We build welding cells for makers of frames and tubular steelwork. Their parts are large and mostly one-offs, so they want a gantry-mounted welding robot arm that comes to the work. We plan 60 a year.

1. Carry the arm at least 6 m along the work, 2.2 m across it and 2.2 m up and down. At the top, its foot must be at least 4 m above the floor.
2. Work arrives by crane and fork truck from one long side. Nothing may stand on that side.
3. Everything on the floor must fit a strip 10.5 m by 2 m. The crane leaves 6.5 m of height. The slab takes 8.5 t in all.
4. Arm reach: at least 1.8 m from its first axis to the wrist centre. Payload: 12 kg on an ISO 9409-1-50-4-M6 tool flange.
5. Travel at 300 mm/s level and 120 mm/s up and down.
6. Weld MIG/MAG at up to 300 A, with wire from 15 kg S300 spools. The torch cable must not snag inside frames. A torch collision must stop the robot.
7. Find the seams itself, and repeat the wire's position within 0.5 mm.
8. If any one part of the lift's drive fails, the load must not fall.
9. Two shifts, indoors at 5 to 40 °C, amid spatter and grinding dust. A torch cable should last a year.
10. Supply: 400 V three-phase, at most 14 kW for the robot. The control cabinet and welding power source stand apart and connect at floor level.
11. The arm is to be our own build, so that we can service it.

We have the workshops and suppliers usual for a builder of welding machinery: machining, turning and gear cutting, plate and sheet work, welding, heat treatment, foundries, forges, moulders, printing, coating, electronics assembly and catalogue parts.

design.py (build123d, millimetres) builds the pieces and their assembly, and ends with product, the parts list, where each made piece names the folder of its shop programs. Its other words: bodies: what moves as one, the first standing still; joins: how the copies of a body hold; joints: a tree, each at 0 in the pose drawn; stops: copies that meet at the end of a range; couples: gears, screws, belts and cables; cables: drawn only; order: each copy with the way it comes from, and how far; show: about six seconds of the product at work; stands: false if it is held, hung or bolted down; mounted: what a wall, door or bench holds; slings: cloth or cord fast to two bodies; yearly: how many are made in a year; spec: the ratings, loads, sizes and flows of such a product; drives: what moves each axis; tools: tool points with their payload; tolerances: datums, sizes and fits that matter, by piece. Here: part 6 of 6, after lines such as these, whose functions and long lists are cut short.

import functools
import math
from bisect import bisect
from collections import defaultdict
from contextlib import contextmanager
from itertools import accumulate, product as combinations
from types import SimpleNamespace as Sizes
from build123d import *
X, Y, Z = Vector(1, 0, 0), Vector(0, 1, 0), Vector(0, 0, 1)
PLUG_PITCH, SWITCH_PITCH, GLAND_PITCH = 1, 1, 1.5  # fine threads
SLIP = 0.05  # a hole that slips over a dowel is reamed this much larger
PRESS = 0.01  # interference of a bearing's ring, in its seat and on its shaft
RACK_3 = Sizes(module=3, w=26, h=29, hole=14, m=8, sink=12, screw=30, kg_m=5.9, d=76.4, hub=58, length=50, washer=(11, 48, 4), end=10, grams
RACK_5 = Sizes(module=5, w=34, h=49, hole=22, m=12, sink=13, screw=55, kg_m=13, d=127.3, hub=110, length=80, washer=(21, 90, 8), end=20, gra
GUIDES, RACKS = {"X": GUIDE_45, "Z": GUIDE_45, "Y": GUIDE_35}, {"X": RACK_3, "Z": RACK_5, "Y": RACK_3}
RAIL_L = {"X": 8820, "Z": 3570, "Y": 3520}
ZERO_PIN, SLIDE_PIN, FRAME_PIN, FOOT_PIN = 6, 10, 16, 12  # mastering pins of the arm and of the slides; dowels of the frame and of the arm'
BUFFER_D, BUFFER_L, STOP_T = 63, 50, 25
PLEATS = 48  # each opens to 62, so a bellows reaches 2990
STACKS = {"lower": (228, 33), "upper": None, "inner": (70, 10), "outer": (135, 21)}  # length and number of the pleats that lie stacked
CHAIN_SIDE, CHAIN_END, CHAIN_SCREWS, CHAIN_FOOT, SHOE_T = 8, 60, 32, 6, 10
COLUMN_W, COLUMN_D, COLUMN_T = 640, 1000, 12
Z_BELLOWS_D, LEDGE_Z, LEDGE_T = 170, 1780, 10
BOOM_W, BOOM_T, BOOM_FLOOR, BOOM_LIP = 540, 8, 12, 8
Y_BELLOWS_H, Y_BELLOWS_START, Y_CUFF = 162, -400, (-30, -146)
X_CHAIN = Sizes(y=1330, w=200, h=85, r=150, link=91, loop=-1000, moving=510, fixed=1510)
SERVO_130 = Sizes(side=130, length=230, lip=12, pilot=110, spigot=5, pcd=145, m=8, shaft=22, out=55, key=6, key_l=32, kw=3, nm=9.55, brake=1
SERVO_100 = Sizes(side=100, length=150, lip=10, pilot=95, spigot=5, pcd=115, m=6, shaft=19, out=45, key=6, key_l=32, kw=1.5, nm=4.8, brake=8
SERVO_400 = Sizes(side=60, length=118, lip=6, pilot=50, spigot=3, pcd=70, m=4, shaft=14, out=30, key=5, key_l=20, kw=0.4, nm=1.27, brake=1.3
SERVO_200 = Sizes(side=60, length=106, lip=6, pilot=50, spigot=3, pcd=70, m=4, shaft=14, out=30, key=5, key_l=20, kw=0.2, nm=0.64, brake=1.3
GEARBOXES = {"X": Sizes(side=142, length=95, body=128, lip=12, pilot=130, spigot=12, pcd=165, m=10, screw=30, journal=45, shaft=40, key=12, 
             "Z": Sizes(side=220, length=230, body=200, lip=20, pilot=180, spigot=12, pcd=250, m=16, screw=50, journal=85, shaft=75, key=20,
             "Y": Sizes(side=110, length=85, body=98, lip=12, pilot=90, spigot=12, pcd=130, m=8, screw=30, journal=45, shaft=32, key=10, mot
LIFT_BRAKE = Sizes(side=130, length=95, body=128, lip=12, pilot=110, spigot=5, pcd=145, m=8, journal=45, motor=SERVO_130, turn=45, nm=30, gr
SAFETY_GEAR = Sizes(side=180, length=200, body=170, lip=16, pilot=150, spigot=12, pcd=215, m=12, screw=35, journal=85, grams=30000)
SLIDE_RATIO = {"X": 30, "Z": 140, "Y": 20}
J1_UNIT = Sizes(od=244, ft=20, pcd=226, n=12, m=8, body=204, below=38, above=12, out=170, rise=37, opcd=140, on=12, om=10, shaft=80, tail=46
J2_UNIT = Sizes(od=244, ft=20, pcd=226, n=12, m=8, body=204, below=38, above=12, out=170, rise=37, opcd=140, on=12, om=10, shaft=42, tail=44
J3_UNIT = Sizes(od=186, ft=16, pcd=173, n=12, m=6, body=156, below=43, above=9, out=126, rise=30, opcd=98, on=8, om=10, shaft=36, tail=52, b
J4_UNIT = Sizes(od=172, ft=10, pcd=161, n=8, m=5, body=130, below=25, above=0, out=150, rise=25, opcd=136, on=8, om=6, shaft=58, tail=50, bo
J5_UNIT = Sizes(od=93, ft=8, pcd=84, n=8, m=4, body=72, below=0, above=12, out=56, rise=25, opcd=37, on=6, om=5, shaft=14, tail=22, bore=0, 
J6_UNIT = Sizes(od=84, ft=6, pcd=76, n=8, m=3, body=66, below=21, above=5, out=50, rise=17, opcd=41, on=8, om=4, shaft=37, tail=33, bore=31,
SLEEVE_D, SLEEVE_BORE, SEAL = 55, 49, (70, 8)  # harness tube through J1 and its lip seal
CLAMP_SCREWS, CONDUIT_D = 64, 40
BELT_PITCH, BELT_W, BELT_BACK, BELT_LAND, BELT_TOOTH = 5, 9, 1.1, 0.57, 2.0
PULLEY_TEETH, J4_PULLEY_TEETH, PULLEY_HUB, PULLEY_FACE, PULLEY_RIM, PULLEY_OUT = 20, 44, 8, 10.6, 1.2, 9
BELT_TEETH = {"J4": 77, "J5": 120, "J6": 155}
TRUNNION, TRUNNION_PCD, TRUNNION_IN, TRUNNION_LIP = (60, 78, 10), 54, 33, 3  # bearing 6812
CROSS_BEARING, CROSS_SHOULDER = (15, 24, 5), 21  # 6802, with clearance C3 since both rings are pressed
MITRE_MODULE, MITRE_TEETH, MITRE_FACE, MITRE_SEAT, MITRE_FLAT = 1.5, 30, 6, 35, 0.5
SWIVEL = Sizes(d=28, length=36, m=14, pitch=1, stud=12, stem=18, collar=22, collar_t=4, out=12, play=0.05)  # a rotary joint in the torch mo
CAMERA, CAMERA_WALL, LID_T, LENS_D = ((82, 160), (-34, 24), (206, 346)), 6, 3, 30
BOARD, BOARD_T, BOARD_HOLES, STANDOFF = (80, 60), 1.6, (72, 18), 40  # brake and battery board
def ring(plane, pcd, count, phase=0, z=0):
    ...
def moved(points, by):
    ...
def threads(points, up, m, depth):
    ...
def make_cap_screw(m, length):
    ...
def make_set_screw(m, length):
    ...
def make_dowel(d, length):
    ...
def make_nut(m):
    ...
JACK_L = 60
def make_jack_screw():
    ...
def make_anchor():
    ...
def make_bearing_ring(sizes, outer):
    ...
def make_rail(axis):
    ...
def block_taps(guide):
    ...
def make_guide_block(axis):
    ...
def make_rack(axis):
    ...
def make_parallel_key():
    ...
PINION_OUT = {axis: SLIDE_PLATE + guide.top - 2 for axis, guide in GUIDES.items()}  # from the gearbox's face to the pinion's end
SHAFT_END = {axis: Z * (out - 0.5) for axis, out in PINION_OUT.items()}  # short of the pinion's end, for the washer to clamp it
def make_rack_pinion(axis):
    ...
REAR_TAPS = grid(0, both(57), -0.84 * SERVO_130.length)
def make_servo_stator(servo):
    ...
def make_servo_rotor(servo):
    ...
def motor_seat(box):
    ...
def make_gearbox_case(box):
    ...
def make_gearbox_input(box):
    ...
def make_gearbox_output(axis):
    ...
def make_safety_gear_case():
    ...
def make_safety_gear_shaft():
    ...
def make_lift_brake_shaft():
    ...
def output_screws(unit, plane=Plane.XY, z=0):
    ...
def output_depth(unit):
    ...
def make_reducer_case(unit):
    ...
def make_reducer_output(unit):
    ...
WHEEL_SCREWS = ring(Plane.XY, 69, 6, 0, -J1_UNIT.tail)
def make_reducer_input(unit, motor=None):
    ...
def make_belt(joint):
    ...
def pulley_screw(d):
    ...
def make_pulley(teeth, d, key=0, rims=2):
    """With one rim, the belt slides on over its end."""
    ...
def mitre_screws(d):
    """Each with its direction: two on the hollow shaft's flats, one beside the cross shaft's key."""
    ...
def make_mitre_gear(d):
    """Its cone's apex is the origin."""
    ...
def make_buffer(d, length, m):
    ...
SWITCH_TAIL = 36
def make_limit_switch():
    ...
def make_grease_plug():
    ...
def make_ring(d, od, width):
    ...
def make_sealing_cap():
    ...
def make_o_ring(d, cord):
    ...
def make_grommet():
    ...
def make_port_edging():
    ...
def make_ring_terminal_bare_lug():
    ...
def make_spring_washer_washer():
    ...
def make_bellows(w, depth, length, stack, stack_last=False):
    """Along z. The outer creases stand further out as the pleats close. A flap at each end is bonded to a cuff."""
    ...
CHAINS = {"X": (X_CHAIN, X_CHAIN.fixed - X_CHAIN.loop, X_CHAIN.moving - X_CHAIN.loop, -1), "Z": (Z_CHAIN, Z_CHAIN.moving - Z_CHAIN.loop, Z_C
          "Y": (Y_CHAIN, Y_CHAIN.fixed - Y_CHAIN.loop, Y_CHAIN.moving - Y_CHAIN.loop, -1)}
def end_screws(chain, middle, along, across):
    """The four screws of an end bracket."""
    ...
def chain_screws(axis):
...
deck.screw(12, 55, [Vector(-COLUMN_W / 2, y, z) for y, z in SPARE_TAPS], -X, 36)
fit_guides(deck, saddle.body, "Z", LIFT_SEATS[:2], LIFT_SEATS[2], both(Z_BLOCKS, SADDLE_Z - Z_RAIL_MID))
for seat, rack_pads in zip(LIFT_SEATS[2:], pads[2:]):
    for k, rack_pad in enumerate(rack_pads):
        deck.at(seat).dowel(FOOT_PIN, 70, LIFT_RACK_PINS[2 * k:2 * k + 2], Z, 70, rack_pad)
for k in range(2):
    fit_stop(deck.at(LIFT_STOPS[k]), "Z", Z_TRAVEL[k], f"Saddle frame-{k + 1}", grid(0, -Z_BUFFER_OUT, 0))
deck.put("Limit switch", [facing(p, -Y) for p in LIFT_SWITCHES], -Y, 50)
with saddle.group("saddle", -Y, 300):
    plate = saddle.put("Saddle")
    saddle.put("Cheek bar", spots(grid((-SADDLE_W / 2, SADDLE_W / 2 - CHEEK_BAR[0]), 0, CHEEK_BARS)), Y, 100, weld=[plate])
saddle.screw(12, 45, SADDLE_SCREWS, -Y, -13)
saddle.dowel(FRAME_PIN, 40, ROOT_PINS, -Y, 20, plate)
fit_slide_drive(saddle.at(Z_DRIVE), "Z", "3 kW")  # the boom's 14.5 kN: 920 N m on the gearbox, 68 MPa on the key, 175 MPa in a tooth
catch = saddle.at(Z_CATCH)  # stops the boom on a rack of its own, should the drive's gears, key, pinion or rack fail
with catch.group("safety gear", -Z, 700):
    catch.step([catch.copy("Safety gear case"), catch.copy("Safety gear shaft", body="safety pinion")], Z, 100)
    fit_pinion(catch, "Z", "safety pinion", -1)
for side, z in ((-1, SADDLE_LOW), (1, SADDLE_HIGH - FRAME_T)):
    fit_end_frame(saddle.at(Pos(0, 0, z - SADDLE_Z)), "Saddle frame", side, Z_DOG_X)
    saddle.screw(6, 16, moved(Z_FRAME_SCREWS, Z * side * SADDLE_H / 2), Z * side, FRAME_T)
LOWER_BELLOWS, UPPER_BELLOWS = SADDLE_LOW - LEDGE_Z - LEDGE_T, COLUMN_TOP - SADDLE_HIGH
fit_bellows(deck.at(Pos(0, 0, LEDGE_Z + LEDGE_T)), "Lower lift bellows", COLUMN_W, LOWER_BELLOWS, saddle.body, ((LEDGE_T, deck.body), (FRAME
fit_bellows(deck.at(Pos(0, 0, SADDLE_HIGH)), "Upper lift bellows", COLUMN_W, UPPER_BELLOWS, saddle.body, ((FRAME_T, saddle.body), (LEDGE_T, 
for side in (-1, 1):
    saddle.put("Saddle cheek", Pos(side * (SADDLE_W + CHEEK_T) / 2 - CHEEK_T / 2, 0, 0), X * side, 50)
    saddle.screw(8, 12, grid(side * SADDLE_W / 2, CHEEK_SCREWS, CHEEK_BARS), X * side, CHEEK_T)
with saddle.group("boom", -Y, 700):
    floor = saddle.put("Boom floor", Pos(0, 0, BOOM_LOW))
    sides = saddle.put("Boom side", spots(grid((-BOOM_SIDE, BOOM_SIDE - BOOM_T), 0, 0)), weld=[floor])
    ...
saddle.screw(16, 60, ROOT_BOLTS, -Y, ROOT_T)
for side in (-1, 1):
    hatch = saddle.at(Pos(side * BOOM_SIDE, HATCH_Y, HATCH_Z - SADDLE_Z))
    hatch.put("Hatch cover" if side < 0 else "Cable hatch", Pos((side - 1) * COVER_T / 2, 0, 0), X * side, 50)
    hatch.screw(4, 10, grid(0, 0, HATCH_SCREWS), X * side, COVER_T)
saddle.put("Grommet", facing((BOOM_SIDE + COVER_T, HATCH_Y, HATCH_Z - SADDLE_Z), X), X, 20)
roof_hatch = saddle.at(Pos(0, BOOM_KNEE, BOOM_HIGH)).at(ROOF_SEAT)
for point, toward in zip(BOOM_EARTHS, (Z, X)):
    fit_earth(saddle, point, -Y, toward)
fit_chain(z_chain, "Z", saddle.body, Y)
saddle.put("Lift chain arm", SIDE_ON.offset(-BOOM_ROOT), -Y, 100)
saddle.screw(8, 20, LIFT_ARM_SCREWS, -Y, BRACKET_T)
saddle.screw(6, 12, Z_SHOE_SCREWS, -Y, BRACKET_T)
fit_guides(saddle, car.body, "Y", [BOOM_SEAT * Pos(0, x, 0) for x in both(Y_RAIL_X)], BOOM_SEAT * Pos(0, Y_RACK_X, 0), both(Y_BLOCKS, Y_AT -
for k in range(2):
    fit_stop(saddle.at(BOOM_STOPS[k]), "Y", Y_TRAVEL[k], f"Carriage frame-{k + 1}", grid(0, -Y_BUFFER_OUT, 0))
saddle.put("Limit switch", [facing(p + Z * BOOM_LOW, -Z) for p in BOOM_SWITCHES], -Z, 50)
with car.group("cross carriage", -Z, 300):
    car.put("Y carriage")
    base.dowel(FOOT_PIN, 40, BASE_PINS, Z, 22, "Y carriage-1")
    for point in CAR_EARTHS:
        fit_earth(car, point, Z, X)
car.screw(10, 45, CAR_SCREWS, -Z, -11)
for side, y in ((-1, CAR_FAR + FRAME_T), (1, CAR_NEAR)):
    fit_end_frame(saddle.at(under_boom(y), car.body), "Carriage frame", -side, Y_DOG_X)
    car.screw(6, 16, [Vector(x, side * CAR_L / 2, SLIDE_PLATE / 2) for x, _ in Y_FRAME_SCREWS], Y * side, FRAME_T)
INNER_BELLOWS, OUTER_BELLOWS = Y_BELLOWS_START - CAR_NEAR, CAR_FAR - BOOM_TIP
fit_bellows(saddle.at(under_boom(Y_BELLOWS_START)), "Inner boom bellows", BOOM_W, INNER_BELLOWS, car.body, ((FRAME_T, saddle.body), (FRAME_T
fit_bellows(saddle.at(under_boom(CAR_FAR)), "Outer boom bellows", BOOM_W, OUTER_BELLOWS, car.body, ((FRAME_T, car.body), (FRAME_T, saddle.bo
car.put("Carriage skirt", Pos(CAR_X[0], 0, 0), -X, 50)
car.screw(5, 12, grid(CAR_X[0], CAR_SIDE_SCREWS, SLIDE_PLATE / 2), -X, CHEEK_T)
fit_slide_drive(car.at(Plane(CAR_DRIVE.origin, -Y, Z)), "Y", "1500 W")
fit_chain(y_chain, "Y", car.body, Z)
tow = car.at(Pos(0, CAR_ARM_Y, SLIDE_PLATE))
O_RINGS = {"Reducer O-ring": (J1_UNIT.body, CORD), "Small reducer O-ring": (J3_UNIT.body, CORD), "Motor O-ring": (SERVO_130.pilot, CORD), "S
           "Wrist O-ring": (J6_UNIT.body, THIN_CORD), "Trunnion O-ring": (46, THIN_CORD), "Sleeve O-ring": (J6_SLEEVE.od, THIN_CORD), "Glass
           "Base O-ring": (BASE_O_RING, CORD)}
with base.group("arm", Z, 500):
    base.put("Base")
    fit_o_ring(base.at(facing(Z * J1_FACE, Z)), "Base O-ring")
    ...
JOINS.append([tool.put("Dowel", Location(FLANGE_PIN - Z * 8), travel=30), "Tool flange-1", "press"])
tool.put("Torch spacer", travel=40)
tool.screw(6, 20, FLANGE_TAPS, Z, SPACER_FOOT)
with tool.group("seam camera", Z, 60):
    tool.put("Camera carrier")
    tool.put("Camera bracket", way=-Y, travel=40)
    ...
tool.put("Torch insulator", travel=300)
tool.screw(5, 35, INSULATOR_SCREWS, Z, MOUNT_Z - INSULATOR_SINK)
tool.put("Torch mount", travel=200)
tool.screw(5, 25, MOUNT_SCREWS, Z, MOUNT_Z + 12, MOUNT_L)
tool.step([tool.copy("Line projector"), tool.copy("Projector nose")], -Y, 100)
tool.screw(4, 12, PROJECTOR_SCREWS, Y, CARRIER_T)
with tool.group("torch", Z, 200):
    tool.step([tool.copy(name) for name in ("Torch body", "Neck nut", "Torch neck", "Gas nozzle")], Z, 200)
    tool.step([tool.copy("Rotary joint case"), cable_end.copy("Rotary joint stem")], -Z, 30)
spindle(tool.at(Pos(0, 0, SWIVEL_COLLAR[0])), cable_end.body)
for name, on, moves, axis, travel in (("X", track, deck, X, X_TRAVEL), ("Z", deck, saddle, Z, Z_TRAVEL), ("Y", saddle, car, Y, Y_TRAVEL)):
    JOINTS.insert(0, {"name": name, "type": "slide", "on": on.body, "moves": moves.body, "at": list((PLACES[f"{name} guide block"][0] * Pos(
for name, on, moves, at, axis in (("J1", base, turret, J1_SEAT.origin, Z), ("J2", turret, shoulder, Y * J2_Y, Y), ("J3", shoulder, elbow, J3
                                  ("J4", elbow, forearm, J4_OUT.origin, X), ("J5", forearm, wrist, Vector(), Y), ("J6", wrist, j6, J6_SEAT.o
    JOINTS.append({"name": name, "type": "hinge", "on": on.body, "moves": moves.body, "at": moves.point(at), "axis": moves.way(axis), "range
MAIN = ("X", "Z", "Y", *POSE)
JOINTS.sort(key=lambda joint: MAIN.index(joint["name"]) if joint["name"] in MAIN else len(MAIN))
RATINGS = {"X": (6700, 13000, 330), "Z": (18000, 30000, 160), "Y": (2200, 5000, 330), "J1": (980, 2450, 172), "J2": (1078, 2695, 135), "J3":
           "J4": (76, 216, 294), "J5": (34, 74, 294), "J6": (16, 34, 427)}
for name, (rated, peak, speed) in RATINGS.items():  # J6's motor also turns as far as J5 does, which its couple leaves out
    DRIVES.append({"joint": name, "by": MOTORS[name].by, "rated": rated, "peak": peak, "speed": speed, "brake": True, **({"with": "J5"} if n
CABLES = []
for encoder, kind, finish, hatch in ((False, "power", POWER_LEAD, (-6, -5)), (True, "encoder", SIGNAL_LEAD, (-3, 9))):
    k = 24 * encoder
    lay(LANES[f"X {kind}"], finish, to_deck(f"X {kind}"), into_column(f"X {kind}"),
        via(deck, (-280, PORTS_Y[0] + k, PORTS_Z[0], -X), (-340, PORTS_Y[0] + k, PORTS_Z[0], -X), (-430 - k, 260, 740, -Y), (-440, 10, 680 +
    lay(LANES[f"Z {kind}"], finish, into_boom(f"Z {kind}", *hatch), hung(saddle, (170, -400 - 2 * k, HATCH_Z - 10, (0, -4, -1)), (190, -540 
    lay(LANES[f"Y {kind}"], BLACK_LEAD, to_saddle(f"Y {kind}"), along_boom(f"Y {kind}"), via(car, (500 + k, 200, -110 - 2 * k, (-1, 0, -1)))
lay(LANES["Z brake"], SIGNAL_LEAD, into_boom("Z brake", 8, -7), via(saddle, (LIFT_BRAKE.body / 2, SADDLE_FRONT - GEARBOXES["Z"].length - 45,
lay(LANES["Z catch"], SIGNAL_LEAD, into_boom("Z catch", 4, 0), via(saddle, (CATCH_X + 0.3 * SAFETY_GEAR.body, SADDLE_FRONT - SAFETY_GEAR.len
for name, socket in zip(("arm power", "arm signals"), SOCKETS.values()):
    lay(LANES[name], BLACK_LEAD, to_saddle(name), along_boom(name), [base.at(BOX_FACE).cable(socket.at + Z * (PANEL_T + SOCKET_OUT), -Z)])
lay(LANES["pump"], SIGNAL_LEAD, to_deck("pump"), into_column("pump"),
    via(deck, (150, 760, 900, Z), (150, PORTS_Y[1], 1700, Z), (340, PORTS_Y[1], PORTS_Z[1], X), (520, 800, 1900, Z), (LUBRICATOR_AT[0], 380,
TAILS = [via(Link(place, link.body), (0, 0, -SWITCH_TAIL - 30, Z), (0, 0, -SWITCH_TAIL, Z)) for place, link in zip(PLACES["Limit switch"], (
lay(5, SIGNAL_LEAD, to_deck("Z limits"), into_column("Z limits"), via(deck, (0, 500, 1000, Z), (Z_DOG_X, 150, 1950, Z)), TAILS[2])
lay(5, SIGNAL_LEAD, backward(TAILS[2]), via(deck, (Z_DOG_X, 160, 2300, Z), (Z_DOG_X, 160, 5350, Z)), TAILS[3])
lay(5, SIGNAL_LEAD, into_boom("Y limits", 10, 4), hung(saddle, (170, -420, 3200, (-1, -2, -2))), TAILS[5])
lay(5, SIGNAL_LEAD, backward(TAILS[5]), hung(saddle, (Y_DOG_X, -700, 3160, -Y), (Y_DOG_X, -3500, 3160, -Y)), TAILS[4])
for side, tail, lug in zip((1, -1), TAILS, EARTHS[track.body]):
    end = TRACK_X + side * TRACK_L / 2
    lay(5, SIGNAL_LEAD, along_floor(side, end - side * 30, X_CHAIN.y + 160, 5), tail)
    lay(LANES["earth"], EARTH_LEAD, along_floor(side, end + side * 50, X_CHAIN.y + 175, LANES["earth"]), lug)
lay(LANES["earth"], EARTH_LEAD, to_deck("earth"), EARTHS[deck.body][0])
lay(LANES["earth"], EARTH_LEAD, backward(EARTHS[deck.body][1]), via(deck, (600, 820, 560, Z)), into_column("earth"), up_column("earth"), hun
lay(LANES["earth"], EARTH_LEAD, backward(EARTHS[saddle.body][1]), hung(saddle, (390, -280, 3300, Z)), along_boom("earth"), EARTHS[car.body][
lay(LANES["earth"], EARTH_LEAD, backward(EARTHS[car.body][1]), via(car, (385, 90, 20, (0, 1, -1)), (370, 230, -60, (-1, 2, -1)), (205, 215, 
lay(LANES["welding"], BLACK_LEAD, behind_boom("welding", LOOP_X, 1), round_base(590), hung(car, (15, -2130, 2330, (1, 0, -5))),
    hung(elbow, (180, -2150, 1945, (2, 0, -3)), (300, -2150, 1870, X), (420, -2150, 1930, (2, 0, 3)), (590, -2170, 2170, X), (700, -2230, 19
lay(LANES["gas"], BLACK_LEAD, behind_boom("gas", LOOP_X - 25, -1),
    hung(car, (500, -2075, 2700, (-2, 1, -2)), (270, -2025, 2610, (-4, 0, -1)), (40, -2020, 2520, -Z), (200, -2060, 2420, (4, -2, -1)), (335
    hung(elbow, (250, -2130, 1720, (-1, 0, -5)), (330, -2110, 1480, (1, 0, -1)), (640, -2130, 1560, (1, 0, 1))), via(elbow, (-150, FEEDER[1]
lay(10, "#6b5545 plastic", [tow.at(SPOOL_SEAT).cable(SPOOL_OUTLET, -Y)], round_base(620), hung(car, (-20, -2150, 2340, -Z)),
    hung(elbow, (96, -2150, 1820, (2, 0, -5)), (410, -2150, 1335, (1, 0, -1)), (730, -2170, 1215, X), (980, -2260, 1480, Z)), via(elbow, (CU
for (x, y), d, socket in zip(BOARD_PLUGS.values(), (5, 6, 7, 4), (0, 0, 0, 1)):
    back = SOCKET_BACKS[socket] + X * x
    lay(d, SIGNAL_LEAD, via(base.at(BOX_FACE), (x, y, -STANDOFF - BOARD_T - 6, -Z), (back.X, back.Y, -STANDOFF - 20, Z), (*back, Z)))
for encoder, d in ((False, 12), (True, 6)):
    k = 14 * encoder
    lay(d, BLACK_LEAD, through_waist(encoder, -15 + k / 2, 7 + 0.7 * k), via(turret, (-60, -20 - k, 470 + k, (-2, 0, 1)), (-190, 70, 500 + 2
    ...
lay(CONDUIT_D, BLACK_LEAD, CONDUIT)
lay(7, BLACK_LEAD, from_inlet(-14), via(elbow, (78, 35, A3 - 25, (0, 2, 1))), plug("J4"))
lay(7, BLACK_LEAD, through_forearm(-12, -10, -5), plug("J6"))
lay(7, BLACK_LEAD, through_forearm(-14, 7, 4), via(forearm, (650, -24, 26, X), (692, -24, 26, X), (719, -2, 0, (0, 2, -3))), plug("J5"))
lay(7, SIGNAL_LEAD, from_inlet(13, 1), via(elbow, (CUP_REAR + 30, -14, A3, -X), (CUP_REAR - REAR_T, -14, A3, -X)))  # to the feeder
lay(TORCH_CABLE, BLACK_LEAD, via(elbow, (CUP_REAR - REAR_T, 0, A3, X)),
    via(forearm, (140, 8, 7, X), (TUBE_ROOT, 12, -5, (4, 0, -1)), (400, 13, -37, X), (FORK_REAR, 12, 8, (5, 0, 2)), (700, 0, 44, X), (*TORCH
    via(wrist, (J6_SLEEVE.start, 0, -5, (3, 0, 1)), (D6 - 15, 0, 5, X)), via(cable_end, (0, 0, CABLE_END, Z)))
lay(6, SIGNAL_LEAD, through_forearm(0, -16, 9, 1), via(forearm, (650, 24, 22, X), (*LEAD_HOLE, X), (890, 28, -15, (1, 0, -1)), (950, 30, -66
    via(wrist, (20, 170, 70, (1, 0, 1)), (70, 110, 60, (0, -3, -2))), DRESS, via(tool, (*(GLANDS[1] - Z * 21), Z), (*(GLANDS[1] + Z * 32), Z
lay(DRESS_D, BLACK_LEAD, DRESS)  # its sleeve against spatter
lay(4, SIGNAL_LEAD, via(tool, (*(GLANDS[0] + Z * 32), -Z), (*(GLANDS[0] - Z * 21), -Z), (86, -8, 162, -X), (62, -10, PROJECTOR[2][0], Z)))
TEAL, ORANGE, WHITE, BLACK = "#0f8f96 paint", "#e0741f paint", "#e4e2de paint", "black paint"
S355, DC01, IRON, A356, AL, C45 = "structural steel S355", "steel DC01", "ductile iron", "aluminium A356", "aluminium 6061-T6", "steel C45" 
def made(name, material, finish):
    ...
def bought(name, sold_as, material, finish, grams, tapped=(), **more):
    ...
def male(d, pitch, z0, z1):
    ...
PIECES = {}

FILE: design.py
for material, finish, names in (
        (S355, TEAL, ("Track beam", "Track tie", "Track foot", "Foot rib", "Track end", "Switch tongue", "Splice plate", "Floor plate", "Chain tray", "Tray wall", "Tray lug", "Deck", "Stand post", "Stand sill", "Stand rail", "Stand crossbar", "Column face", "Column side",
                      "Column bulkhead", "Plinth", "Column cap", "Gusset", "Lift stop", "Boom floor", "Boom side", "Boom bulkhead", "Boom roof", "Root flange", "Boom tip", "Boom stop", "Boom frame",
                      "Track pad", "Column pad", "Rack pad", "Boom pad", "Lift chain bracket", "Boom chain bracket", "Boom trough", "Cable jib")),
        (S355, ORANGE, ("Tread plate", "X chain arm", "Ledge", "Side shelf", "Saddle", "Cheek bar", "Saddle frame", "Lift chain arm", "Y carriage", "Carriage frame", "Trip dog")),
        (DC01, ORANGE, ("Rail cover", "Saddle cheek", "Hatch cover", "Cable hatch", "Carriage skirt")),
        (DC01, TEAL, ("Roof cover",)),
        ("acetal (POM)", "white plastic", ("Forearm sleeve",)),
        ("phenolic laminate", "dark grey plastic", ("Torch insulator",)),
        ("rubber EPDM", "black rubber", ("Throat curtain",)),
        (S355, BLACK, ("Lift cuff", "Boom cuff", "Y chain arm")),
        ("plywood", "birch", ("Shelf",)),
        (IRON, WHITE, ("Base", "Turret")),
        (A356, WHITE, ("Upper arm", "Elbow", "Forearm tube", "Forearm fork", "Wrist body")),
        ("PA12", WHITE, ("Encoder guard", "Motor hood", "Belt cover", "Wrist cover")),
        (AL, WHITE, ("Connector plate", "Elbow cover", "Zero block", "Zero lug", "Camera case", "Camera lid")),
        (AL, "anodised aluminium", ("Harness sleeve", "Torch spacer", "Camera ring", "Camera bracket", "Camera carrier")),
        ("alloy steel 42CrMo4", "bright steel", ("J1 wheel", "J1 pinion")),
        (C45, "blackened steel", ("Trunnion", "Cross shaft", "Tool flange")),
        (S355, "zinc steel", ("Motor plate",)),
        ("stainless steel 304", "stainless steel", ("Spatter shield", "Wrist sleeve")),
        ("FR4", "green", ("Brake board",))):
    for name in names:
        PIECES |= made(name, material, finish)
GANTRY = {copy for link in (track, deck, saddle, car) for copy in BODIES[link.body]}
for name in PLACES:
    if name.startswith(("Cap screw", "Set screw")):
        PIECES[name] = {"bought": f"{'ISO4762' if name.startswith('Cap') else 'ISO4026'} {name.split()[-1]}", "finish": "blackened steel" if f"{name}-1" in GANTRY else "zinc steel"}
    if name.startswith("Dowel "):
        PIECES[name] = {"bought": f"ISO2338 {name.split()[-1]}"}
for size, servo in SERVOS.items():
    sold_as = f"AC servo motor {size}, 3000 rpm (6000 at most), {servo.nm} N m, flange {servo.side}, with shaft seal, 24 V brake {servo.brake} N m and multi-turn absolute encoder"
    PIECES |= bought(f"Servo {size} stator", sold_as, "aluminium", BLACK, 0.75 * servo.grams, threads(REAR_TAPS, -Z, 5, 12) * (servo is SERVO_130)) | bought(f"Servo {size} rotor", sold_as, "steel", "bright steel", 0.25 * servo.grams)

for axis, box in GEARBOXES.items():
    g, r, length = GUIDES[axis], RACKS[axis], RAIL_L[axis]
    rail, rack = f"profile rail and carriage {g.size}, long flanged, {length} long, {g.kn} kN", f"rack and pinion set, helical, hardened, module {r.module}, 24 teeth, {length} long"
    gearbox, shaft = f"planetary gearbox, frame {box.side}, {SLIDE_RATIO[axis]} to 1, {box.nm} N m, {box.kn} kN radial, clamping hub", 0.005 * box.journal ** 2 * (box.length - box.motor.out + PINION_OUT[axis])
    PIECES |= bought(f"{axis} rail", rail, "bearing steel", "ground steel", g.kg_m * length) | bought(f"{axis} guide block", rail, "bearing steel", "ground steel", g.grams, threads(block_taps(g), Z, g.block_m, g.flange))
    PIECES |= bought(f"{axis} rack", rack, "steel", "blackened steel", r.kg_m * length) | bought(f"{axis} pinion", rack, "steel", "bright steel", r.grams)
    PIECES |= bought(f"{axis} gearbox case", gearbox, "steel", "grey steel", box.grams - shaft - 450, threads(ring(motor_seat(box), box.motor.pcd, 4, 45), -Z, box.motor.m, 20))
    PIECES |= bought(f"{axis} gearbox input", gearbox, "steel", "bright steel", 450) | bought(f"{axis} gearbox output", gearbox, "steel", "bright steel", shaft, threads([SHAFT_END[axis]], Z, r.end, 2 * r.end + 2))
CATCH = "overspeed safety gear for rack lifts, 30 kN, trips at 0.4 m/s, with switch"
PIECES |= bought("Safety gear case", CATCH, "steel", "grey steel", SAFETY_GEAR.grams - 7500) | bought("Safety gear shaft", CATCH, "steel", "bright steel", 7500, threads([SHAFT_END["Z"]], Z, RACK_5.end, 2 * RACK_5.end + 2))
SAFETY_BRAKE = f"spring-applied safety brake for vertical axes, {LIFT_BRAKE.nm} N m, 24 V 31 W, between motor and gear, flange {LIFT_BRAKE.side}, clamping hub"
PIECES |= bought("Lift brake case", SAFETY_BRAKE, "steel", BLACK, LIFT_BRAKE.grams - 1000, threads(ring(motor_seat(LIFT_BRAKE), SERVO_130.pcd, 4, 45), -Z, SERVO_130.m, 20))
PIECES |= bought("Lift brake shaft", SAFETY_BRAKE, "steel", "bright steel", 1000)
for name, (d, cord) in O_RINGS.items():
    PIECES[name] = {"bought": f"ORING {d}x{cord}", "material": "rubber NBR"}
UNITS = {"J1": (J1_UNIT, "cycloidal reducer, hollow unit 100C"), "J2": (J2_UNIT, "cycloidal reducer, unit 110E"), "J3": (J3_UNIT, "cycloidal reducer, unit 40E"),
         "J4": (J4_UNIT, "strain wave reducer, hollow unit 32"), "J5": (J5_UNIT, "strain wave reducer, flat unit 20"), "J6": (J6_UNIT, "strain wave reducer, large-bore hollow unit 20")}
for joint, (unit, kind) in UNITS.items():
    sold_as = f"{kind}, {unit.ratio} to 1, {RATINGS[joint][0]} N m, with output bearing and lip seals"
    shaft = 0.0055 * (unit.shaft ** 2 - unit.bore ** 2) * (unit.tail + unit.ft)
    PIECES |= bought(f"{joint} reducer case", sold_as, "alloy steel", WHITE if joint in ("J2", "J3", "J6") else "grey steel", 0.5 * unit.grams)
    PIECES |= bought(f"{joint} reducer output", sold_as, "bearing steel", "bright steel", 0.5 * unit.grams - shaft, threads(output_screws(unit), Z, unit.om, output_depth(unit)))
    PIECES |= bought(f"{joint} reducer input", sold_as, "alloy steel", "bright steel", shaft, threads(WHEEL_SCREWS, -Z, 5, 12) * (joint == "J1"))
for joint, teeth in BELT_TEETH.items():
    PIECES |= bought(f"{joint} belt", f"timing belt HTD 5M, {BELT_W} wide, endless, {teeth * BELT_PITCH} long", "rubber", "black rubber", teeth * 0.17, flexible=True)
for name, teeth, d, rims, grams in (("Pulley", PULLEY_TEETH, SERVO_200.shaft, "two flanges", 32), ("Motor pulley", PULLEY_TEETH, SERVO_200.shaft, "one flange", 30), ("Large pulley", J4_PULLEY_TEETH, J4_UNIT.shaft, "two flanges", 70)):
    PIECES |= bought(name, f"timing pulley HTD 5M, {teeth} teeth, {BELT_W} mm belt, bore {d}, {rims}", "aluminium", "aluminium", grams, threads([pulley_screw(d)], Y, 4, 6))
for name, d in (("Mitre gear", CROSS_BEARING[0]), ("Hollow mitre gear", MITRE_SEAT)):
    PIECES |= bought(name, f"mitre gear, module {MITRE_MODULE}, {MITRE_TEETH} teeth, hardened, bore {d}", "alloy steel", "blackened steel", 70, [threads([point], way, 4, 5)[0] for point, way in mitre_screws(d)])
for side in ("inner", "outer"):
    PIECES |= bought(f"Trunnion bearing {side}", "ball bearing 6812-2RS, 60 x 78 x 10", "bearing steel", "bright steel", 52)
    PIECES |= bought(f"Cross bearing {side}", "ball bearing 6802-2RS C3, 15 x 24 x 5", "bearing steel", "bright steel", 3.7)
BELLOWS = {"Lower lift bellows": (COLUMN_W, LOWER_BELLOWS), "Upper lift bellows": (COLUMN_W, UPPER_BELLOWS), "Inner boom bellows": (BOOM_W, INNER_BELLOWS), "Outer boom bellows": (BOOM_W, OUTER_BELLOWS)}
for name, (w, length) in BELLOWS.items():
    PIECES |= bought(name, f"pleated way cover of flame-resistant fabric, {w} wide, {PLEATS} pleats, 190 closed, 2990 open" + ", with PVC hangers for the rails" * (w == BOOM_W), "fabric", "black fabric", 2.2 * length, flexible=True)
for axis, (c, lower, upper, fixed) in CHAINS.items():
    sold_as = f"drag chain {c.w} x {c.h}, bend radius {c.r}, {round(lower + upper + math.pi * c.r, -1):.0f} long, end brackets with thread inserts and tie combs"
    PIECES |= bought(f"{axis} drag chain", sold_as, "PA6", "black plastic", 0.04 * c.h * (lower + upper), threads(chain_screws(axis), Z, 6, CHAIN_FOOT) * (fixed > 0))
    PIECES |= bought(f"{axis} chain shoe", sold_as, "PA6", "black plastic", 0.8 * c.w, threads(end_screws(c, Vector(), X, Y), -Z, 6, SHOE_T - 0.2))
TORCH = "robot MIG/MAG torch, gas-cooled, 350 A, 35 mm2 coaxial through-arm cable 16 with two control cores and an M14 end, with neck, nozzle and contact tip"
ROTARY_JOINT = "endless rotary power joint for a through-arm torch cable, 350 A, with gas and wire passage and two slip rings, M14x1 ends"
SWIVEL_THREAD = male(SWIVEL.m, SWIVEL.pitch, SWIVEL_TOP, SWIVEL_TOP + SWIVEL.stud)
LASER = "laser line projector with exchangeable cover glass, 24 V 3 W"
for entry in (
        bought("Anchor bolt", "anchor bolt M20 with nut and washer", "steel", "zinc steel", 200),
        bought("Lubricator", "central grease pump, 2 l, 24 V 40 W", "aluminium", "dark grey paint", 4500, threads(LUBRICATOR_SCREWS, -Z, 6, 14)),
        bought("Slide buffer", f"rubber buffer {BUFFER_D} x {BUFFER_L}, M10 stud, 250 J", "rubber", "black rubber", 230, male(10, 1.5, 0, -20)),
        bought("Limit switch", "inductive limit switch M12 x 1, 4 mm, normally closed, 24 V 0.2 W", "brass", "nickel", 30, male(12, SWITCH_PITCH, 0, -SWITCH_TAIL)),
        bought("End washer", "shaft end washer 48 x 11 x 4, hardened", "steel", "blackened steel", 54),
        bought("Lift end washer", "shaft end washer 90 x 21 x 8, hardened", "steel", "blackened steel", 380),
        bought("Stop sleeve", "rubber bush 16 x 26 x 10, 90 Shore A", "rubber", "black rubber", 4),
        bought("Sealing cap", "sealing cap 10 x 4, NBR on steel", "rubber NBR", "black rubber", 1),
        bought("Support roller", f"support roller {ROLLER_D} with stand, for a drag chain {X_CHAIN.w} wide", "steel", "zinc steel", 5500),
        bought("Spool case", "insulating wire spool case with braked hub and a 15 kg spool S300", "PP", "black plastic", 17500, threads(SPOOL_SCREWS, -Z, 8, 16)),
        bought("Parallel key", "parallel key DIN6885 A 5 x 5 x 12, steel C45", C45, "bright steel", 2.2),
        bought("Earth lug", "bare ring terminal 16 mm2, M8", "copper, tinned", "tin", 4.5),
        bought("Spring lock washer", "spring lock washer M8, DIN 7980, square section, 8.1 x 12.7 x 2", "zinc steel", "zinc steel", 1),
        bought("Grommet", "rubber grommet for a 40 mm hole, 40 x 32, 2 mm panel", "rubber", "black rubber", 7, flexible=True),
        bought("Port edging", "rubber edge strip for 12 mm plate, 400 long", "rubber", "black rubber", 25),
        bought("Junction box", "junction box IP65 with fuse terminals for the 24 V branches and heavy-duty sockets for the cabinet's cables", "steel", "light grey paint", 5000),
        bought("Grease plug", "screw plug DIN908 M10x1 with its sealing ring", "steel", "zinc steel", 8, male(10, PLUG_PITCH, 0, -8)),
        bought("Sleeve seal", f"shaft seal {SLEEVE_D} x {SEAL[0]} x {SEAL[1]}, NBR", "rubber NBR", "black rubber", 18),
        bought("Power socket", "heavy-duty connector size 24B with plug, 6 x 40 A + 24 x 16 A + earth, 500 V", "aluminium", "light grey paint", 750),
        bought("Panel socket", "heavy-duty connector size 16B with plug, 46 x 10 A + shielded Ethernet + earth, 160 V", "aluminium", "light grey paint", 550),
        bought("Standoff", f"hexagon standoff M3 x {STANDOFF}", "brass", "brass", 7, threads([Z * STANDOFF], Z, 3, STANDOFF)),
        bought("Conduit clamp", f"conduit holder for {CONDUIT_D} corrugated conduit", "PA6", "black plastic", 70),
        bought("Conduit inlet", f"flanged conduit fitting {CONDUIT_D} with bend spring", "PA6", "black plastic", 280),
        bought("Wire feeder", "robot wire feeder, four rolls, insulated case, 42 V 100 W", "aluminium", "#5c8089 paint", 6000, threads(FEEDER_SCREWS, X, 6, 14)),
        bought("Torch mount", "breakaway torch mount with collision switch, 24 V", "aluminium", "anodised aluminium", 400, [{"male": False, "d": 30, "pitch": 1.5, "from": [0, 0, HOLDER_Z], "to": [0, 0, SWIVEL_TOP]}]),
        bought("Torch body", TORCH, "brass", "dark grey plastic", 380, male(30, 1.5, HOLDER_Z, SWIVEL_TOP) + [{**SWIVEL_THREAD[0], "male": False}]),
        bought("Rotary joint case", ROTARY_JOINT, "brass", "nickel", 125, SWIVEL_THREAD), bought("Rotary joint stem", ROTARY_JOINT, "brass", "nickel", 90),
        bought("Neck nut", TORCH, "brass", "copper", 110), bought("Torch neck", TORCH, "copper", "chrome", 330), bought("Gas nozzle", TORCH, "copper", "nickel", 70),
        bought("Camera module", "3D seam camera module, Ethernet, 24 V 4 W", "aluminium", BLACK, 220, threads(moved(CAMERA_SCREWS, -Y * CAMERA_WALL), Y, 4, 10)),
        bought("Projector nose", LASER, "aluminium", "aluminium", 60),
        bought("Line projector", LASER, "aluminium", "dark grey paint", 330, threads(PROJECTOR_SCREWS, Y, 4, 10)),
        bought("Camera window", "filter glass window 33.8 x 2", "glass", "clear", 5),
        bought("Cover glass", "cover glass 40 x 4, borosilicate", "glass", "clear", 11),
        bought("Camera gland", "cable gland M12 x 1.5, cable 3 to 6.5 mm", "brass", BLACK, 14, male(12, GLAND_PITCH, 0, -7))):
    PIECES |= entry
PIECES["Dowel"] = {"bought": "ISO2338 6x16"}
for name, sold_as in (("Jack screw", f"ISO4017 M16x{JACK_L}"), ("Jack nut", "ISO4032 M16"), ("Nut M6", "ISO4032 M6")):
    PIECES[name] = {"bought": sold_as, "finish": "zinc steel"}

TOLERANCES = {name: {"general": "ISO 2768-mK", "features": [{"at": list(p + inward * 4), "d": d, "size": "H7", "position": 0.02 if d < FOOT_PIN else 0.04} for p in dowels]}
              for name, dowels, inward, d in (("Forearm tube", FORK_DOWELS, -X, 6), ("Forearm fork", FORK_DOWELS, X, SLIP_HOLE), ("Tool flange", [FLANGE_PIN], -Z, 6), ("Torch spacer", [FLANGE_PIN], Z, 6),
                                              ("Y carriage", CAR_PINS, Z, FOOT_PIN), ("Base", BASE_PINS, Z, FOOT_PIN + SLIP))}
for name, seats in (("Turret", ((J1_SEAT, J1_UNIT), (J2_SEAT, J2_UNIT))), ("Elbow", ((J3_SEAT, J3_UNIT), (J4_SEAT, J4_UNIT)))):
    TOLERANCES[name] = {"general": "ISO 2768-mK", "features": [{"at": list(seat.offset(-10).origin), "d": unit.body, "size": "H7"} for seat, unit in seats]}
# These dowel holes are reamed through both pieces, once the axes are lined up
TOLERANCES["together"] = [["Splice plate", "Splice plate"], ["Deck", "Plinth"], ["Saddle", "Root flange"]]

if __name__ == "__main__":
    assembly = Compound(children=[
        *copies("Floor plate", make_floor_plate()),  # Floor plate
        *copies("Track beam", make_track_beam()),  # Track beam
        *copies("Track tie", make_track_tie()),  # Track tie
        *copies("Splice plate", make_splice_plate()),  # Splice plate
        *copies("Track pad", make_track_pad()),  # Track pad
        *copies("Track foot", make_track_foot()),  # Track foot
        *copies("Foot rib", make_foot_rib()),  # Foot rib
        *copies("Track end", make_track_end()),  # Track end
        *copies("Switch tongue", make_switch_tongue()),  # Switch tongue
        *copies("Dowel 16x40", make_dowel(16, 40)),  # Dowel 16x40
        *copies("Jack nut", make_nut(16)),  # Jack nut
        *copies("Jack screw", make_jack_screw()),  # Jack screw
        *copies("Anchor bolt", make_anchor()),  # Anchor bolt
        *copies("Tread plate", make_tread_plate()),  # Tread plate
        PLACES["X rack"][0] * make_rack("X"),  # X rack-1
        *copies("X guide block", make_guide_block("X")),  # X guide block
        *copies("X rail", make_rail("X")),  # X rail
        *copies("Slide buffer", make_buffer(BUFFER_D, BUFFER_L, 10)),  # Slide buffer
        *copies("Limit switch", make_limit_switch()),  # Limit switch
        *copies("Earth lug", make_ring_terminal_bare_lug()),  # Earth lug
        *copies("Spring lock washer", make_spring_washer_washer()),  # Spring lock washer
        *copies("Rail cover", make_rail_cover()),  # Rail cover
        *copies("Tray lug", make_tray_lug()),  # Tray lug
        PLACES["Chain tray"][0] * make_chain_tray(),  # Chain tray-1
        *copies("Tray wall", make_tray_wall()),  # Tray wall
        PLACES["Junction box"][0] * make_junction_box(),  # Junction box-1
        PLACES["Support roller"][0] * make_support_roller(),  # Support roller-1
        PLACES["Deck"][0] * make_deck(),  # Deck-1
        *copies("Stand post", make_stand_post()),  # Stand post
        *copies("Stand sill", make_stand_sill()),  # Stand sill
        *copies("Stand rail", make_stand_rail()),  # Stand rail
        *copies("Stand crossbar", make_stand_crossbar()),  # Stand crossbar
        PLACES["X gearbox case"][0] * make_gearbox_case(GEARBOXES["X"]),  # X gearbox case-1
        PLACES["X gearbox input"][0] * make_gearbox_input(GEARBOXES["X"]),  # X gearbox input-1
        PLACES["X gearbox output"][0] * make_gearbox_output("X"),  # X gearbox output-1
        PLACES["X pinion"][0] * make_rack_pinion("X"),  # X pinion-1
        *copies("End washer", make_ring(*RACK_3.washer)),  # End washer
        *copies("Servo 3 kW stator", make_servo_stator(SERVO_130)),  # Servo 3 kW stator
        *copies("Servo 3 kW rotor", make_servo_rotor(SERVO_130)),  # Servo 3 kW rotor
        PLACES["X drag chain"][0] * make_chain("X"),  # X drag chain-1
        PLACES["X chain shoe"][0] * make_chain_shoe("X"),  # X chain shoe-1
        PLACES["X chain arm"][0] * make_x_chain_arm(),  # X chain arm-1
        *copies("Column face", make_column_face()),  # Column face
        *copies("Column side", make_column_side()),  # Column side
        *copies("Column bulkhead", make_column_bulkhead()),  # Column bulkhead
        PLACES["Plinth"][0] * make_plinth(),  # Plinth-1
        PLACES["Column cap"][0] * make_column_cap(),  # Column cap-1
        *copies("Gusset", make_gusset()),  # Gusset
        *copies("Column pad", make_column_pad()),  # Column pad
        *copies("Rack pad", make_rack_pad()),  # Rack pad
        *copies("Lift stop", make_lift_stop()),  # Lift stop
        PLACES["Ledge"][0] * make_ledge(),  # Ledge-1
        *copies("Side shelf", make_side_shelf()),  # Side shelf
        *copies("Port edging", make_port_edging()),  # Port edging
        PLACES["Lubricator"][0] * make_lubricator(),  # Lubricator-1
        PLACES["Shelf"][0] * make_shelf(),  # Shelf-1
        *copies("Z rack", make_rack("Z")),  # Z rack
        *copies("Z guide block", make_guide_block("Z")),  # Z guide block
        *copies("Z rail", make_rail("Z")),  # Z rail
        *copies("Dowel 12x70", make_dowel(12, 70)),  # Dowel 12x70
        PLACES["Saddle"][0] * make_saddle(),  # Saddle-1
        *copies("Cheek bar", make_cheek_bar()),  # Cheek bar
        PLACES["Z gearbox case"][0] * make_gearbox_case(GEARBOXES["Z"]),  # Z gearbox case-1
        PLACES["Z gearbox input"][0] * make_gearbox_input(GEARBOXES["Z"]),  # Z gearbox input-1
        PLACES["Z gearbox output"][0] * make_gearbox_output("Z"),  # Z gearbox output-1
        *copies("Z pinion", make_rack_pinion("Z")),  # Z pinion
        *copies("Lift end washer", make_ring(*RACK_5.washer)),  # Lift end washer
        PLACES["Lift brake case"][0] * make_gearbox_case(LIFT_BRAKE),  # Lift brake case-1
        PLACES["Lift brake shaft"][0] * make_lift_brake_shaft(),  # Lift brake shaft-1
        PLACES["Safety gear case"][0] * make_safety_gear_case(),  # Safety gear case-1
        PLACES["Safety gear shaft"][0] * make_safety_gear_shaft(),  # Safety gear shaft-1
        *copies("Saddle frame", make_saddle_frame()),  # Saddle frame
        *copies("Trip dog", make_trip_dog()),  # Trip dog
        PLACES["Lower lift bellows"][0] * make_bellows(COLUMN_W, Z_BELLOWS_D, LOWER_BELLOWS, STACKS["lower"]),  # Lower lift bellows-1
        *copies("Lift cuff", make_lift_cuff()),  # Lift cuff
        PLACES["Upper lift bellows"][0] * make_bellows(COLUMN_W, Z_BELLOWS_D, UPPER_BELLOWS, STACKS["upper"]),  # Upper lift bellows-1
        *copies("Saddle cheek", make_saddle_cheek()),  # Saddle cheek
        PLACES["Boom floor"][0] * make_boom_floor(),  # Boom floor-1

        *copies("Boom side", make_boom_side()),  # Boom side
        *copies("Boom bulkhead", make_boom_bulkhead()),  # Boom bulkhead
        PLACES["Boom roof"][0] * make_boom_roof(),  # Boom roof-1
        PLACES["Root flange"][0] * make_root_flange(),  # Root flange-1
        PLACES["Boom tip"][0] * make_boom_tip(),  # Boom tip-1
        *copies("Boom pad", make_boom_pad()),  # Boom pad
        *copies("Boom chain bracket", make_boom_chain_bracket()),  # Boom chain bracket
        PLACES["Boom trough"][0] * make_boom_trough(),  # Boom trough-1
        PLACES["Cable jib"][0] * make_cable_jib(),  # Cable jib-1
        *copies("Boom stop", make_boom_stop()),  # Boom stop
        PLACES["Boom frame"][0] * make_boom_frame(),  # Boom frame-1
        PLACES["Hatch cover"][0] * make_hatch_cover(),  # Hatch cover-1
        PLACES["Cable hatch"][0] * make_cable_hatch(),  # Cable hatch-1
        PLACES["Grommet"][0] * make_grommet(),  # Grommet-1
        PLACES["Roof cover"][0] * make_roof_cover(),  # Roof cover-1
        PLACES["Lift chain bracket"][0] * make_lift_chain_bracket(),  # Lift chain bracket-1
        PLACES["Z drag chain"][0] * make_chain("Z"),  # Z drag chain-1
        PLACES["Z chain shoe"][0] * make_chain_shoe("Z"),  # Z chain shoe-1
        PLACES["Lift chain arm"][0] * make_lift_chain_arm(),  # Lift chain arm-1
        PLACES["Y rack"][0] * make_rack("Y"),  # Y rack-1
        *copies("Y guide block", make_guide_block("Y")),  # Y guide block
        *copies("Y rail", make_rail("Y")),  # Y rail
        PLACES["Y carriage"][0] * make_y_carriage(),  # Y carriage-1
        *copies("Dowel 12x40", make_dowel(12, 40)),  # Dowel 12x40
        *copies("Carriage frame", make_carriage_frame()),  # Carriage frame
        PLACES["Inner boom bellows"][0] * make_bellows(BOOM_W, Y_BELLOWS_H, INNER_BELLOWS, STACKS["inner"]),  # Inner boom bellows-1
        *copies("Boom cuff", make_boom_cuff()),  # Boom cuff
        PLACES["Outer boom bellows"][0] * make_bellows(BOOM_W, Y_BELLOWS_H, OUTER_BELLOWS, STACKS["outer"], True),  # Outer boom bellows-1
        PLACES["Carriage skirt"][0] * make_carriage_skirt(),  # Carriage skirt-1
        PLACES["Y gearbox case"][0] * make_gearbox_case(GEARBOXES["Y"]),  # Y gearbox case-1
        PLACES["Y gearbox input"][0] * make_gearbox_input(GEARBOXES["Y"]),  # Y gearbox input-1
        PLACES["Y gearbox output"][0] * make_gearbox_output("Y"),  # Y gearbox output-1
        PLACES["Y pinion"][0] * make_rack_pinion("Y"),  # Y pinion-1
        *copies("Servo 1500 W stator", make_servo_stator(SERVO_100)),  # Servo 1500 W stator
        *copies("Servo 1500 W rotor", make_servo_rotor(SERVO_100)),  # Servo 1500 W rotor
        PLACES["Y drag chain"][0] * make_chain("Y"),  # Y drag chain-1
        PLACES["Y chain shoe"][0] * make_chain_shoe("Y"),  # Y chain shoe-1
        *copies("Nut M6", make_nut(6)),  # Nut M6
        PLACES["Y chain arm"][0] * make_y_chain_arm(),  # Y chain arm-1
        PLACES["Spool case"][0] * make_spool_case(),  # Spool case-1
        PLACES["Base"][0] * make_base(),  # Base-1
        *copies("Base O-ring", make_o_ring(*O_RINGS["Base O-ring"])),  # Base O-ring
        PLACES["Turret"][0] * make_turret(),  # Turret-1
        PLACES["Sleeve seal"][0] * make_ring(SLEEVE_D - 0.5, SEAL[0] + 0.2, SEAL[1]),  # Sleeve seal-1
        *copies("Reducer O-ring", make_o_ring(*O_RINGS["Reducer O-ring"])),  # Reducer O-ring
        PLACES["J1 reducer case"][0] * make_reducer_case(J1_UNIT),  # J1 reducer case-1
        PLACES["J1 reducer output"][0] * make_reducer_output(J1_UNIT),  # J1 reducer output-1
        PLACES["J1 reducer input"][0] * make_reducer_input(J1_UNIT),  # J1 reducer input-1
        PLACES["J1 wheel"][0] * make_j1_wheel(),  # J1 wheel-1
        *copies("Motor O-ring", make_o_ring(*O_RINGS["Motor O-ring"])),  # Motor O-ring
        PLACES["J1 pinion"][0] * make_j1_pinion(),  # J1 pinion-1
        PLACES["Encoder guard"][0] * make_encoder_guard(),  # Encoder guard-1
        *copies("Grease plug", make_grease_plug()),  # Grease plug
        PLACES["Harness sleeve"][0] * make_harness_sleeve(),  # Harness sleeve-1
        PLACES["Connector plate"][0] * make_connector_plate(),  # Connector plate-1
        *copies("Standoff", make_standoff()),  # Standoff
        PLACES["Power socket"][0] * make_socket("Power socket"),  # Power socket-1
        PLACES["Panel socket"][0] * make_socket("Panel socket"),  # Panel socket-1
        PLACES["Brake board"][0] * make_brake_board(),  # Brake board-1
        *copies("Zero block", make_zero_block()),  # Zero block
        PLACES["J2 reducer case"][0] * make_reducer_case(J2_UNIT),  # J2 reducer case-1
        PLACES["J2 reducer output"][0] * make_reducer_output(J2_UNIT),  # J2 reducer output-1
        PLACES["J2 reducer input"][0] * make_reducer_input(J2_UNIT, SERVO_130),  # J2 reducer input-1
        *copies("Stop sleeve", make_ring(*STOP_SLEEVE)),  # Stop sleeve
        PLACES["Upper arm"][0] * make_upper_arm(),  # Upper arm-1
        *copies("Conduit clamp", make_conduit_clamp()),  # Conduit clamp
        PLACES["Elbow"][0] * make_elbow(),  # Elbow-1
        PLACES["Small reducer O-ring"][0] * make_o_ring(*O_RINGS["Small reducer O-ring"]),  # Small reducer O-ring-1
        PLACES["J3 reducer case"][0] * make_reducer_case(J3_UNIT),  # J3 reducer case-1
        PLACES["J3 reducer output"][0] * make_reducer_output(J3_UNIT),  # J3 reducer output-1
        PLACES["J3 reducer input"][0] * make_reducer_input(J3_UNIT, SERVO_100),  # J3 reducer input-1
        PLACES["Small motor O-ring"][0] * make_o_ring(*O_RINGS["Small motor O-ring"]),  # Small motor O-ring-1
        PLACES["Motor hood"][0] * make_motor_hood(),  # Motor hood-1
        PLACES["J4 reducer case"][0] * make_reducer_case(J4_UNIT),  # J4 reducer case-1
        PLACES["J4 reducer output"][0] * make_reducer_output(J4_UNIT),  # J4 reducer output-1
        PLACES["J4 reducer input"][0] * make_reducer_input(J4_UNIT),  # J4 reducer input-1
        PLACES["Large pulley"][0] * make_pulley(J4_PULLEY_TEETH, J4_UNIT.shaft),  # Large pulley-1
        PLACES["J4 belt"][0] * make_belt("J4"),  # J4 belt-1
        *copies("Motor plate", make_motor_plate()),  # Motor plate
        PLACES["Servo 400 W stator"][0] * make_servo_stator(SERVO_400),  # Servo 400 W stator-1
        PLACES["Servo 400 W rotor"][0] * make_servo_rotor(SERVO_400),  # Servo 400 W rotor-1
        *copies("Motor pulley", make_pulley(PULLEY_TEETH, SERVO_200.shaft, SERVO_200.key, 1)),  # Motor pulley
        PLACES["Elbow cover"][0] * make_elbow_cover(),  # Elbow cover-1
        PLACES["Wire feeder"][0] * make_wire_feeder(),  # Wire feeder-1
        PLACES["Conduit inlet"][0] * make_conduit_inlet(),  # Conduit inlet-1
        PLACES["Forearm sleeve"][0] * make_forearm_sleeve(),  # Forearm sleeve-1
        PLACES["Forearm tube"][0] * make_forearm_tube(),  # Forearm tube-1
        *copies("Dowel", make_dowel(6, 16)),  # Dowel
        PLACES["Forearm fork"][0] * make_forearm_fork(),  # Forearm fork-1
        PLACES["Throat curtain"][0] * make_throat_curtain(),  # Throat curtain-1
        PLACES["Trunnion bearing outer"][0] * make_bearing_ring(TRUNNION, True),  # Trunnion bearing outer-1
        PLACES["Trunnion bearing inner"][0] * make_bearing_ring(TRUNNION, False),  # Trunnion bearing inner-1
        PLACES["Wrist body"][0] * make_wrist_body(),  # Wrist body-1
        PLACES["J5 reducer case"][0] * make_reducer_case(J5_UNIT),  # J5 reducer case-1
        PLACES["J5 reducer output"][0] * make_reducer_output(J5_UNIT),  # J5 reducer output-1
        PLACES["J5 reducer input"][0] * make_reducer_input(J5_UNIT),  # J5 reducer input-1
        *copies("Sealing cap", make_sealing_cap()),  # Sealing cap
        PLACES["Wrist O-ring"][0] * make_o_ring(*O_RINGS["Wrist O-ring"]),  # Wrist O-ring-1
        PLACES["J6 reducer case"][0] * make_reducer_case(J6_UNIT),  # J6 reducer case-1
        PLACES["J6 reducer output"][0] * make_reducer_output(J6_UNIT),  # J6 reducer output-1
        PLACES["J6 reducer input"][0] * make_reducer_input(J6_UNIT),  # J6 reducer input-1
        PLACES["Hollow mitre gear"][0] * make_mitre_gear(MITRE_SEAT),  # Hollow mitre gear-1
        PLACES["Trunnion"][0] * make_trunnion(),  # Trunnion-1
        PLACES["Trunnion O-ring"][0] * make_o_ring(*O_RINGS["Trunnion O-ring"]),  # Trunnion O-ring-1
        *copies("Cross bearing outer", make_bearing_ring(CROSS_BEARING, True)),  # Cross bearing outer
        *copies("Cross bearing inner", make_bearing_ring(CROSS_BEARING, False)),  # Cross bearing inner
        PLACES["Cross shaft"][0] * make_cross_shaft(),  # Cross shaft-1
        *copies("Parallel key", make_parallel_key()),  # Parallel key
        PLACES["Mitre gear"][0] * make_mitre_gear(CROSS_BEARING[0] + PRESS),  # Mitre gear-1
        *copies("Pulley", make_pulley(PULLEY_TEETH, SERVO_200.shaft, SERVO_200.key)),  # Pulley
        *copies("Servo 200 W stator", make_servo_stator(SERVO_200)),  # Servo 200 W stator
        *copies("Servo 200 W rotor", make_servo_rotor(SERVO_200)),  # Servo 200 W rotor
        PLACES["J5 belt"][0] * make_belt("J5"),  # J5 belt-1
        *copies("Belt cover", make_belt_cover()),  # Belt cover
        *copies("Wrist cover", make_wrist_cover()),  # Wrist cover
        PLACES["J6 belt"][0] * make_belt("J6"),  # J6 belt-1
        PLACES["Wrist sleeve"][0] * make_wrist_sleeve(),  # Wrist sleeve-1
        PLACES["Sleeve O-ring"][0] * make_o_ring(*O_RINGS["Sleeve O-ring"]),  # Sleeve O-ring-1
        PLACES["Tool flange"][0] * make_tool_flange(),  # Tool flange-1
        PLACES["Zero lug"][0] * make_zero_lug(),  # Zero lug-1
        PLACES["Torch spacer"][0] * make_torch_spacer(),  # Torch spacer-1
        PLACES["Camera carrier"][0] * make_camera_carrier(),  # Camera carrier-1
        PLACES["Camera bracket"][0] * make_camera_bracket(),  # Camera bracket-1
        PLACES["Camera ring"][0] * make_camera_ring(),  # Camera ring-1
        PLACES["Camera case"][0] * make_camera_case(),  # Camera case-1
        PLACES["Camera window"][0] * make_window(),  # Camera window-1
        PLACES["Glass O-ring"][0] * make_o_ring(*O_RINGS["Glass O-ring"]),  # Glass O-ring-1
        PLACES["Cover glass"][0] * make_cover_glass(),  # Cover glass-1
        *copies("Camera gland", make_gland()),  # Camera gland
        PLACES["Camera module"][0] * make_camera_module(),  # Camera module-1
        PLACES["Camera lid"][0] * make_camera_lid(),  # Camera lid-1
        PLACES["Spatter shield"][0] * make_spatter_shield(),  # Spatter shield-1
        PLACES["Torch insulator"][0] * make_torch_insulator(),  # Torch insulator-1
        PLACES["Torch mount"][0] * make_torch_mount(),  # Torch mount-1
        PLACES["Line projector"][0] * make_projector(),  # Line projector-1
        PLACES["Projector nose"][0] * make_projector_nose(),  # Projector nose-1
        PLACES["Torch body"][0] * make_torch_body(),  # Torch body-1
        PLACES["Rotary joint case"][0] * make_rotary_joint_case(),  # Rotary joint case-1
        PLACES["Rotary joint stem"][0] * make_rotary_joint_stem(),  # Rotary joint stem-1
        PLACES["Neck nut"][0] * make_neck_nut(),  # Neck nut-1
        PLACES["Torch neck"][0] * make_torch_neck(),  # Torch neck-1
        PLACES["Gas nozzle"][0] * make_gas_nozzle(),  # Gas nozzle-1
        *copies("Cap screw M3x10", make_cap_screw(3, 10)),  # Cap screw M3x10
        *copies("Cap screw M3x12", make_cap_screw(3, 12)),  # Cap screw M3x12
        *copies("Cap screw M3x16", make_cap_screw(3, 16)),  # Cap screw M3x16
        *copies("Cap screw M3x25", make_cap_screw(3, 25)),  # Cap screw M3x25
        *copies("Cap screw M4x10", make_cap_screw(4, 10)),  # Cap screw M4x10
        *copies("Cap screw M4x12", make_cap_screw(4, 12)),  # Cap screw M4x12
        *copies("Cap screw M4x16", make_cap_screw(4, 16)),  # Cap screw M4x16
        *copies("Cap screw M4x20", make_cap_screw(4, 20)),  # Cap screw M4x20
        *copies("Cap screw M4x30", make_cap_screw(4, 30)),  # Cap screw M4x30
        *copies("Cap screw M5x12", make_cap_screw(5, 12)),  # Cap screw M5x12
        *copies("Cap screw M5x16", make_cap_screw(5, 16)),  # Cap screw M5x16
        *copies("Cap screw M5x20", make_cap_screw(5, 20)),  # Cap screw M5x20
        *copies("Cap screw M5x25", make_cap_screw(5, 25)),  # Cap screw M5x25
        *copies("Cap screw M5x30", make_cap_screw(5, 30)),  # Cap screw M5x30
        *copies("Cap screw M5x35", make_cap_screw(5, 35)),  # Cap screw M5x35
        *copies("Cap screw M6x10", make_cap_screw(6, 10)),  # Cap screw M6x10
        *copies("Cap screw M6x12", make_cap_screw(6, 12)),  # Cap screw M6x12
        *copies("Cap screw M6x16", make_cap_screw(6, 16)),  # Cap screw M6x16
        *copies("Cap screw M6x20", make_cap_screw(6, 20)),  # Cap screw M6x20
        *copies("Cap screw M6x25", make_cap_screw(6, 25)),  # Cap screw M6x25
        *copies("Cap screw M6x30", make_cap_screw(6, 30)),  # Cap screw M6x30
        *copies("Cap screw M8x12", make_cap_screw(8, 12)),  # Cap screw M8x12
        *copies("Cap screw M8x16", make_cap_screw(8, 16)),  # Cap screw M8x16
        *copies("Cap screw M8x20", make_cap_screw(8, 20)),  # Cap screw M8x20
        *copies("Cap screw M8x25", make_cap_screw(8, 25)),  # Cap screw M8x25
        *copies("Cap screw M8x30", make_cap_screw(8, 30)),  # Cap screw M8x30
        *copies("Cap screw M8x35", make_cap_screw(8, 35)),  # Cap screw M8x35
        *copies("Cap screw M8x50", make_cap_screw(8, 50)),  # Cap screw M8x50
        *copies("Cap screw M10x20", make_cap_screw(10, 20)),  # Cap screw M10x20
        *copies("Cap screw M10x30", make_cap_screw(10, 30)),  # Cap screw M10x30
        *copies("Cap screw M10x40", make_cap_screw(10, 40)),  # Cap screw M10x40
        *copies("Cap screw M10x45", make_cap_screw(10, 45)),  # Cap screw M10x45
        *copies("Cap screw M12x12", make_cap_screw(12, 12)),  # Cap screw M12x12
        PLACES["Cap screw M12x25"][0] * make_cap_screw(12, 25),  # Cap screw M12x25-1
        *copies("Cap screw M12x35", make_cap_screw(12, 35)),  # Cap screw M12x35
        *copies("Cap screw M12x45", make_cap_screw(12, 45)),  # Cap screw M12x45
        *copies("Cap screw M12x55", make_cap_screw(12, 55)),  # Cap screw M12x55
        *copies("Cap screw M16x40", make_cap_screw(16, 40)),  # Cap screw M16x40
        *copies("Cap screw M16x50", make_cap_screw(16, 50)),  # Cap screw M16x50
        *copies("Cap screw M16x60", make_cap_screw(16, 60)),  # Cap screw M16x60
        *copies("Cap screw M20x40", make_cap_screw(20, 40)),  # Cap screw M20x40
        *copies("Cap screw M20x60", make_cap_screw(20, 60)),  # Cap screw M20x60
        *copies("Set screw M4x5", make_set_screw(4, 5)),  # Set screw M4x5
        *copies("Set screw M4x6", make_set_screw(4, 6)),  # Set screw M4x6
        PLACES["Set screw M6x8"][0] * make_set_screw(6, 8),  # Set screw M6x8-1
    ])

product = {
    "name": "Nine-axis cantilever welding robot with an inverted arm",
    "yearly": 60,
    "pieces": PIECES,
    "bodies": dict(BODIES),
    "joins": JOINS,
    "joints": JOINTS,
    "couples": COUPLES,
    "stops": STOPS,
    "drives": DRIVES,
    # Each bellows is fixed at both ends and folds between them; it is listed on its moving end's body
    "slings": [["Lower lift bellows-1", deck.body, saddle.body], ["Upper lift bellows-1", deck.body, saddle.body], ["Inner boom bellows-1", saddle.body, car.body], ["Outer boom bellows-1", saddle.body, car.body]],
    "tools": [{"on": "Tool flange-1", "at": tool.point(0, 0, 0), "payload_kg": 12}],
    "cables": CABLES,
    "order": ORDER,
    "tolerances": TOLERANCES,
    "mounted": FLOOR_PLATES + [name for _, name in FEET] + [f"Anchor bolt-{k + 1}" for k in range(len(FEET))],
    "stands": False,
    "show": [{"move": {"Y": 280}, "seconds": 1.5, "steady": True},
             {"move": {"J2": 24, "J3": -30, "J5": 35, "J6": 60}, "seconds": 1},
             {"move": {"X": -300, "Y": -250, "J1": -175, "J4": -60, "J6": 120}, "seconds": 2},
             {"move": {"Z": -350, "J2": 10, "J3": -12, "J4": -8, "J5": 5}, "seconds": 1},
             {"move": {"X": -1100, "J6": 150}, "seconds": 2, "steady": True},
             {"move": {name: 0 for name in MAIN}, "seconds": 2}],
    "spec": {"grams": 7000000, "volts": 400, "watts": 14000},
}
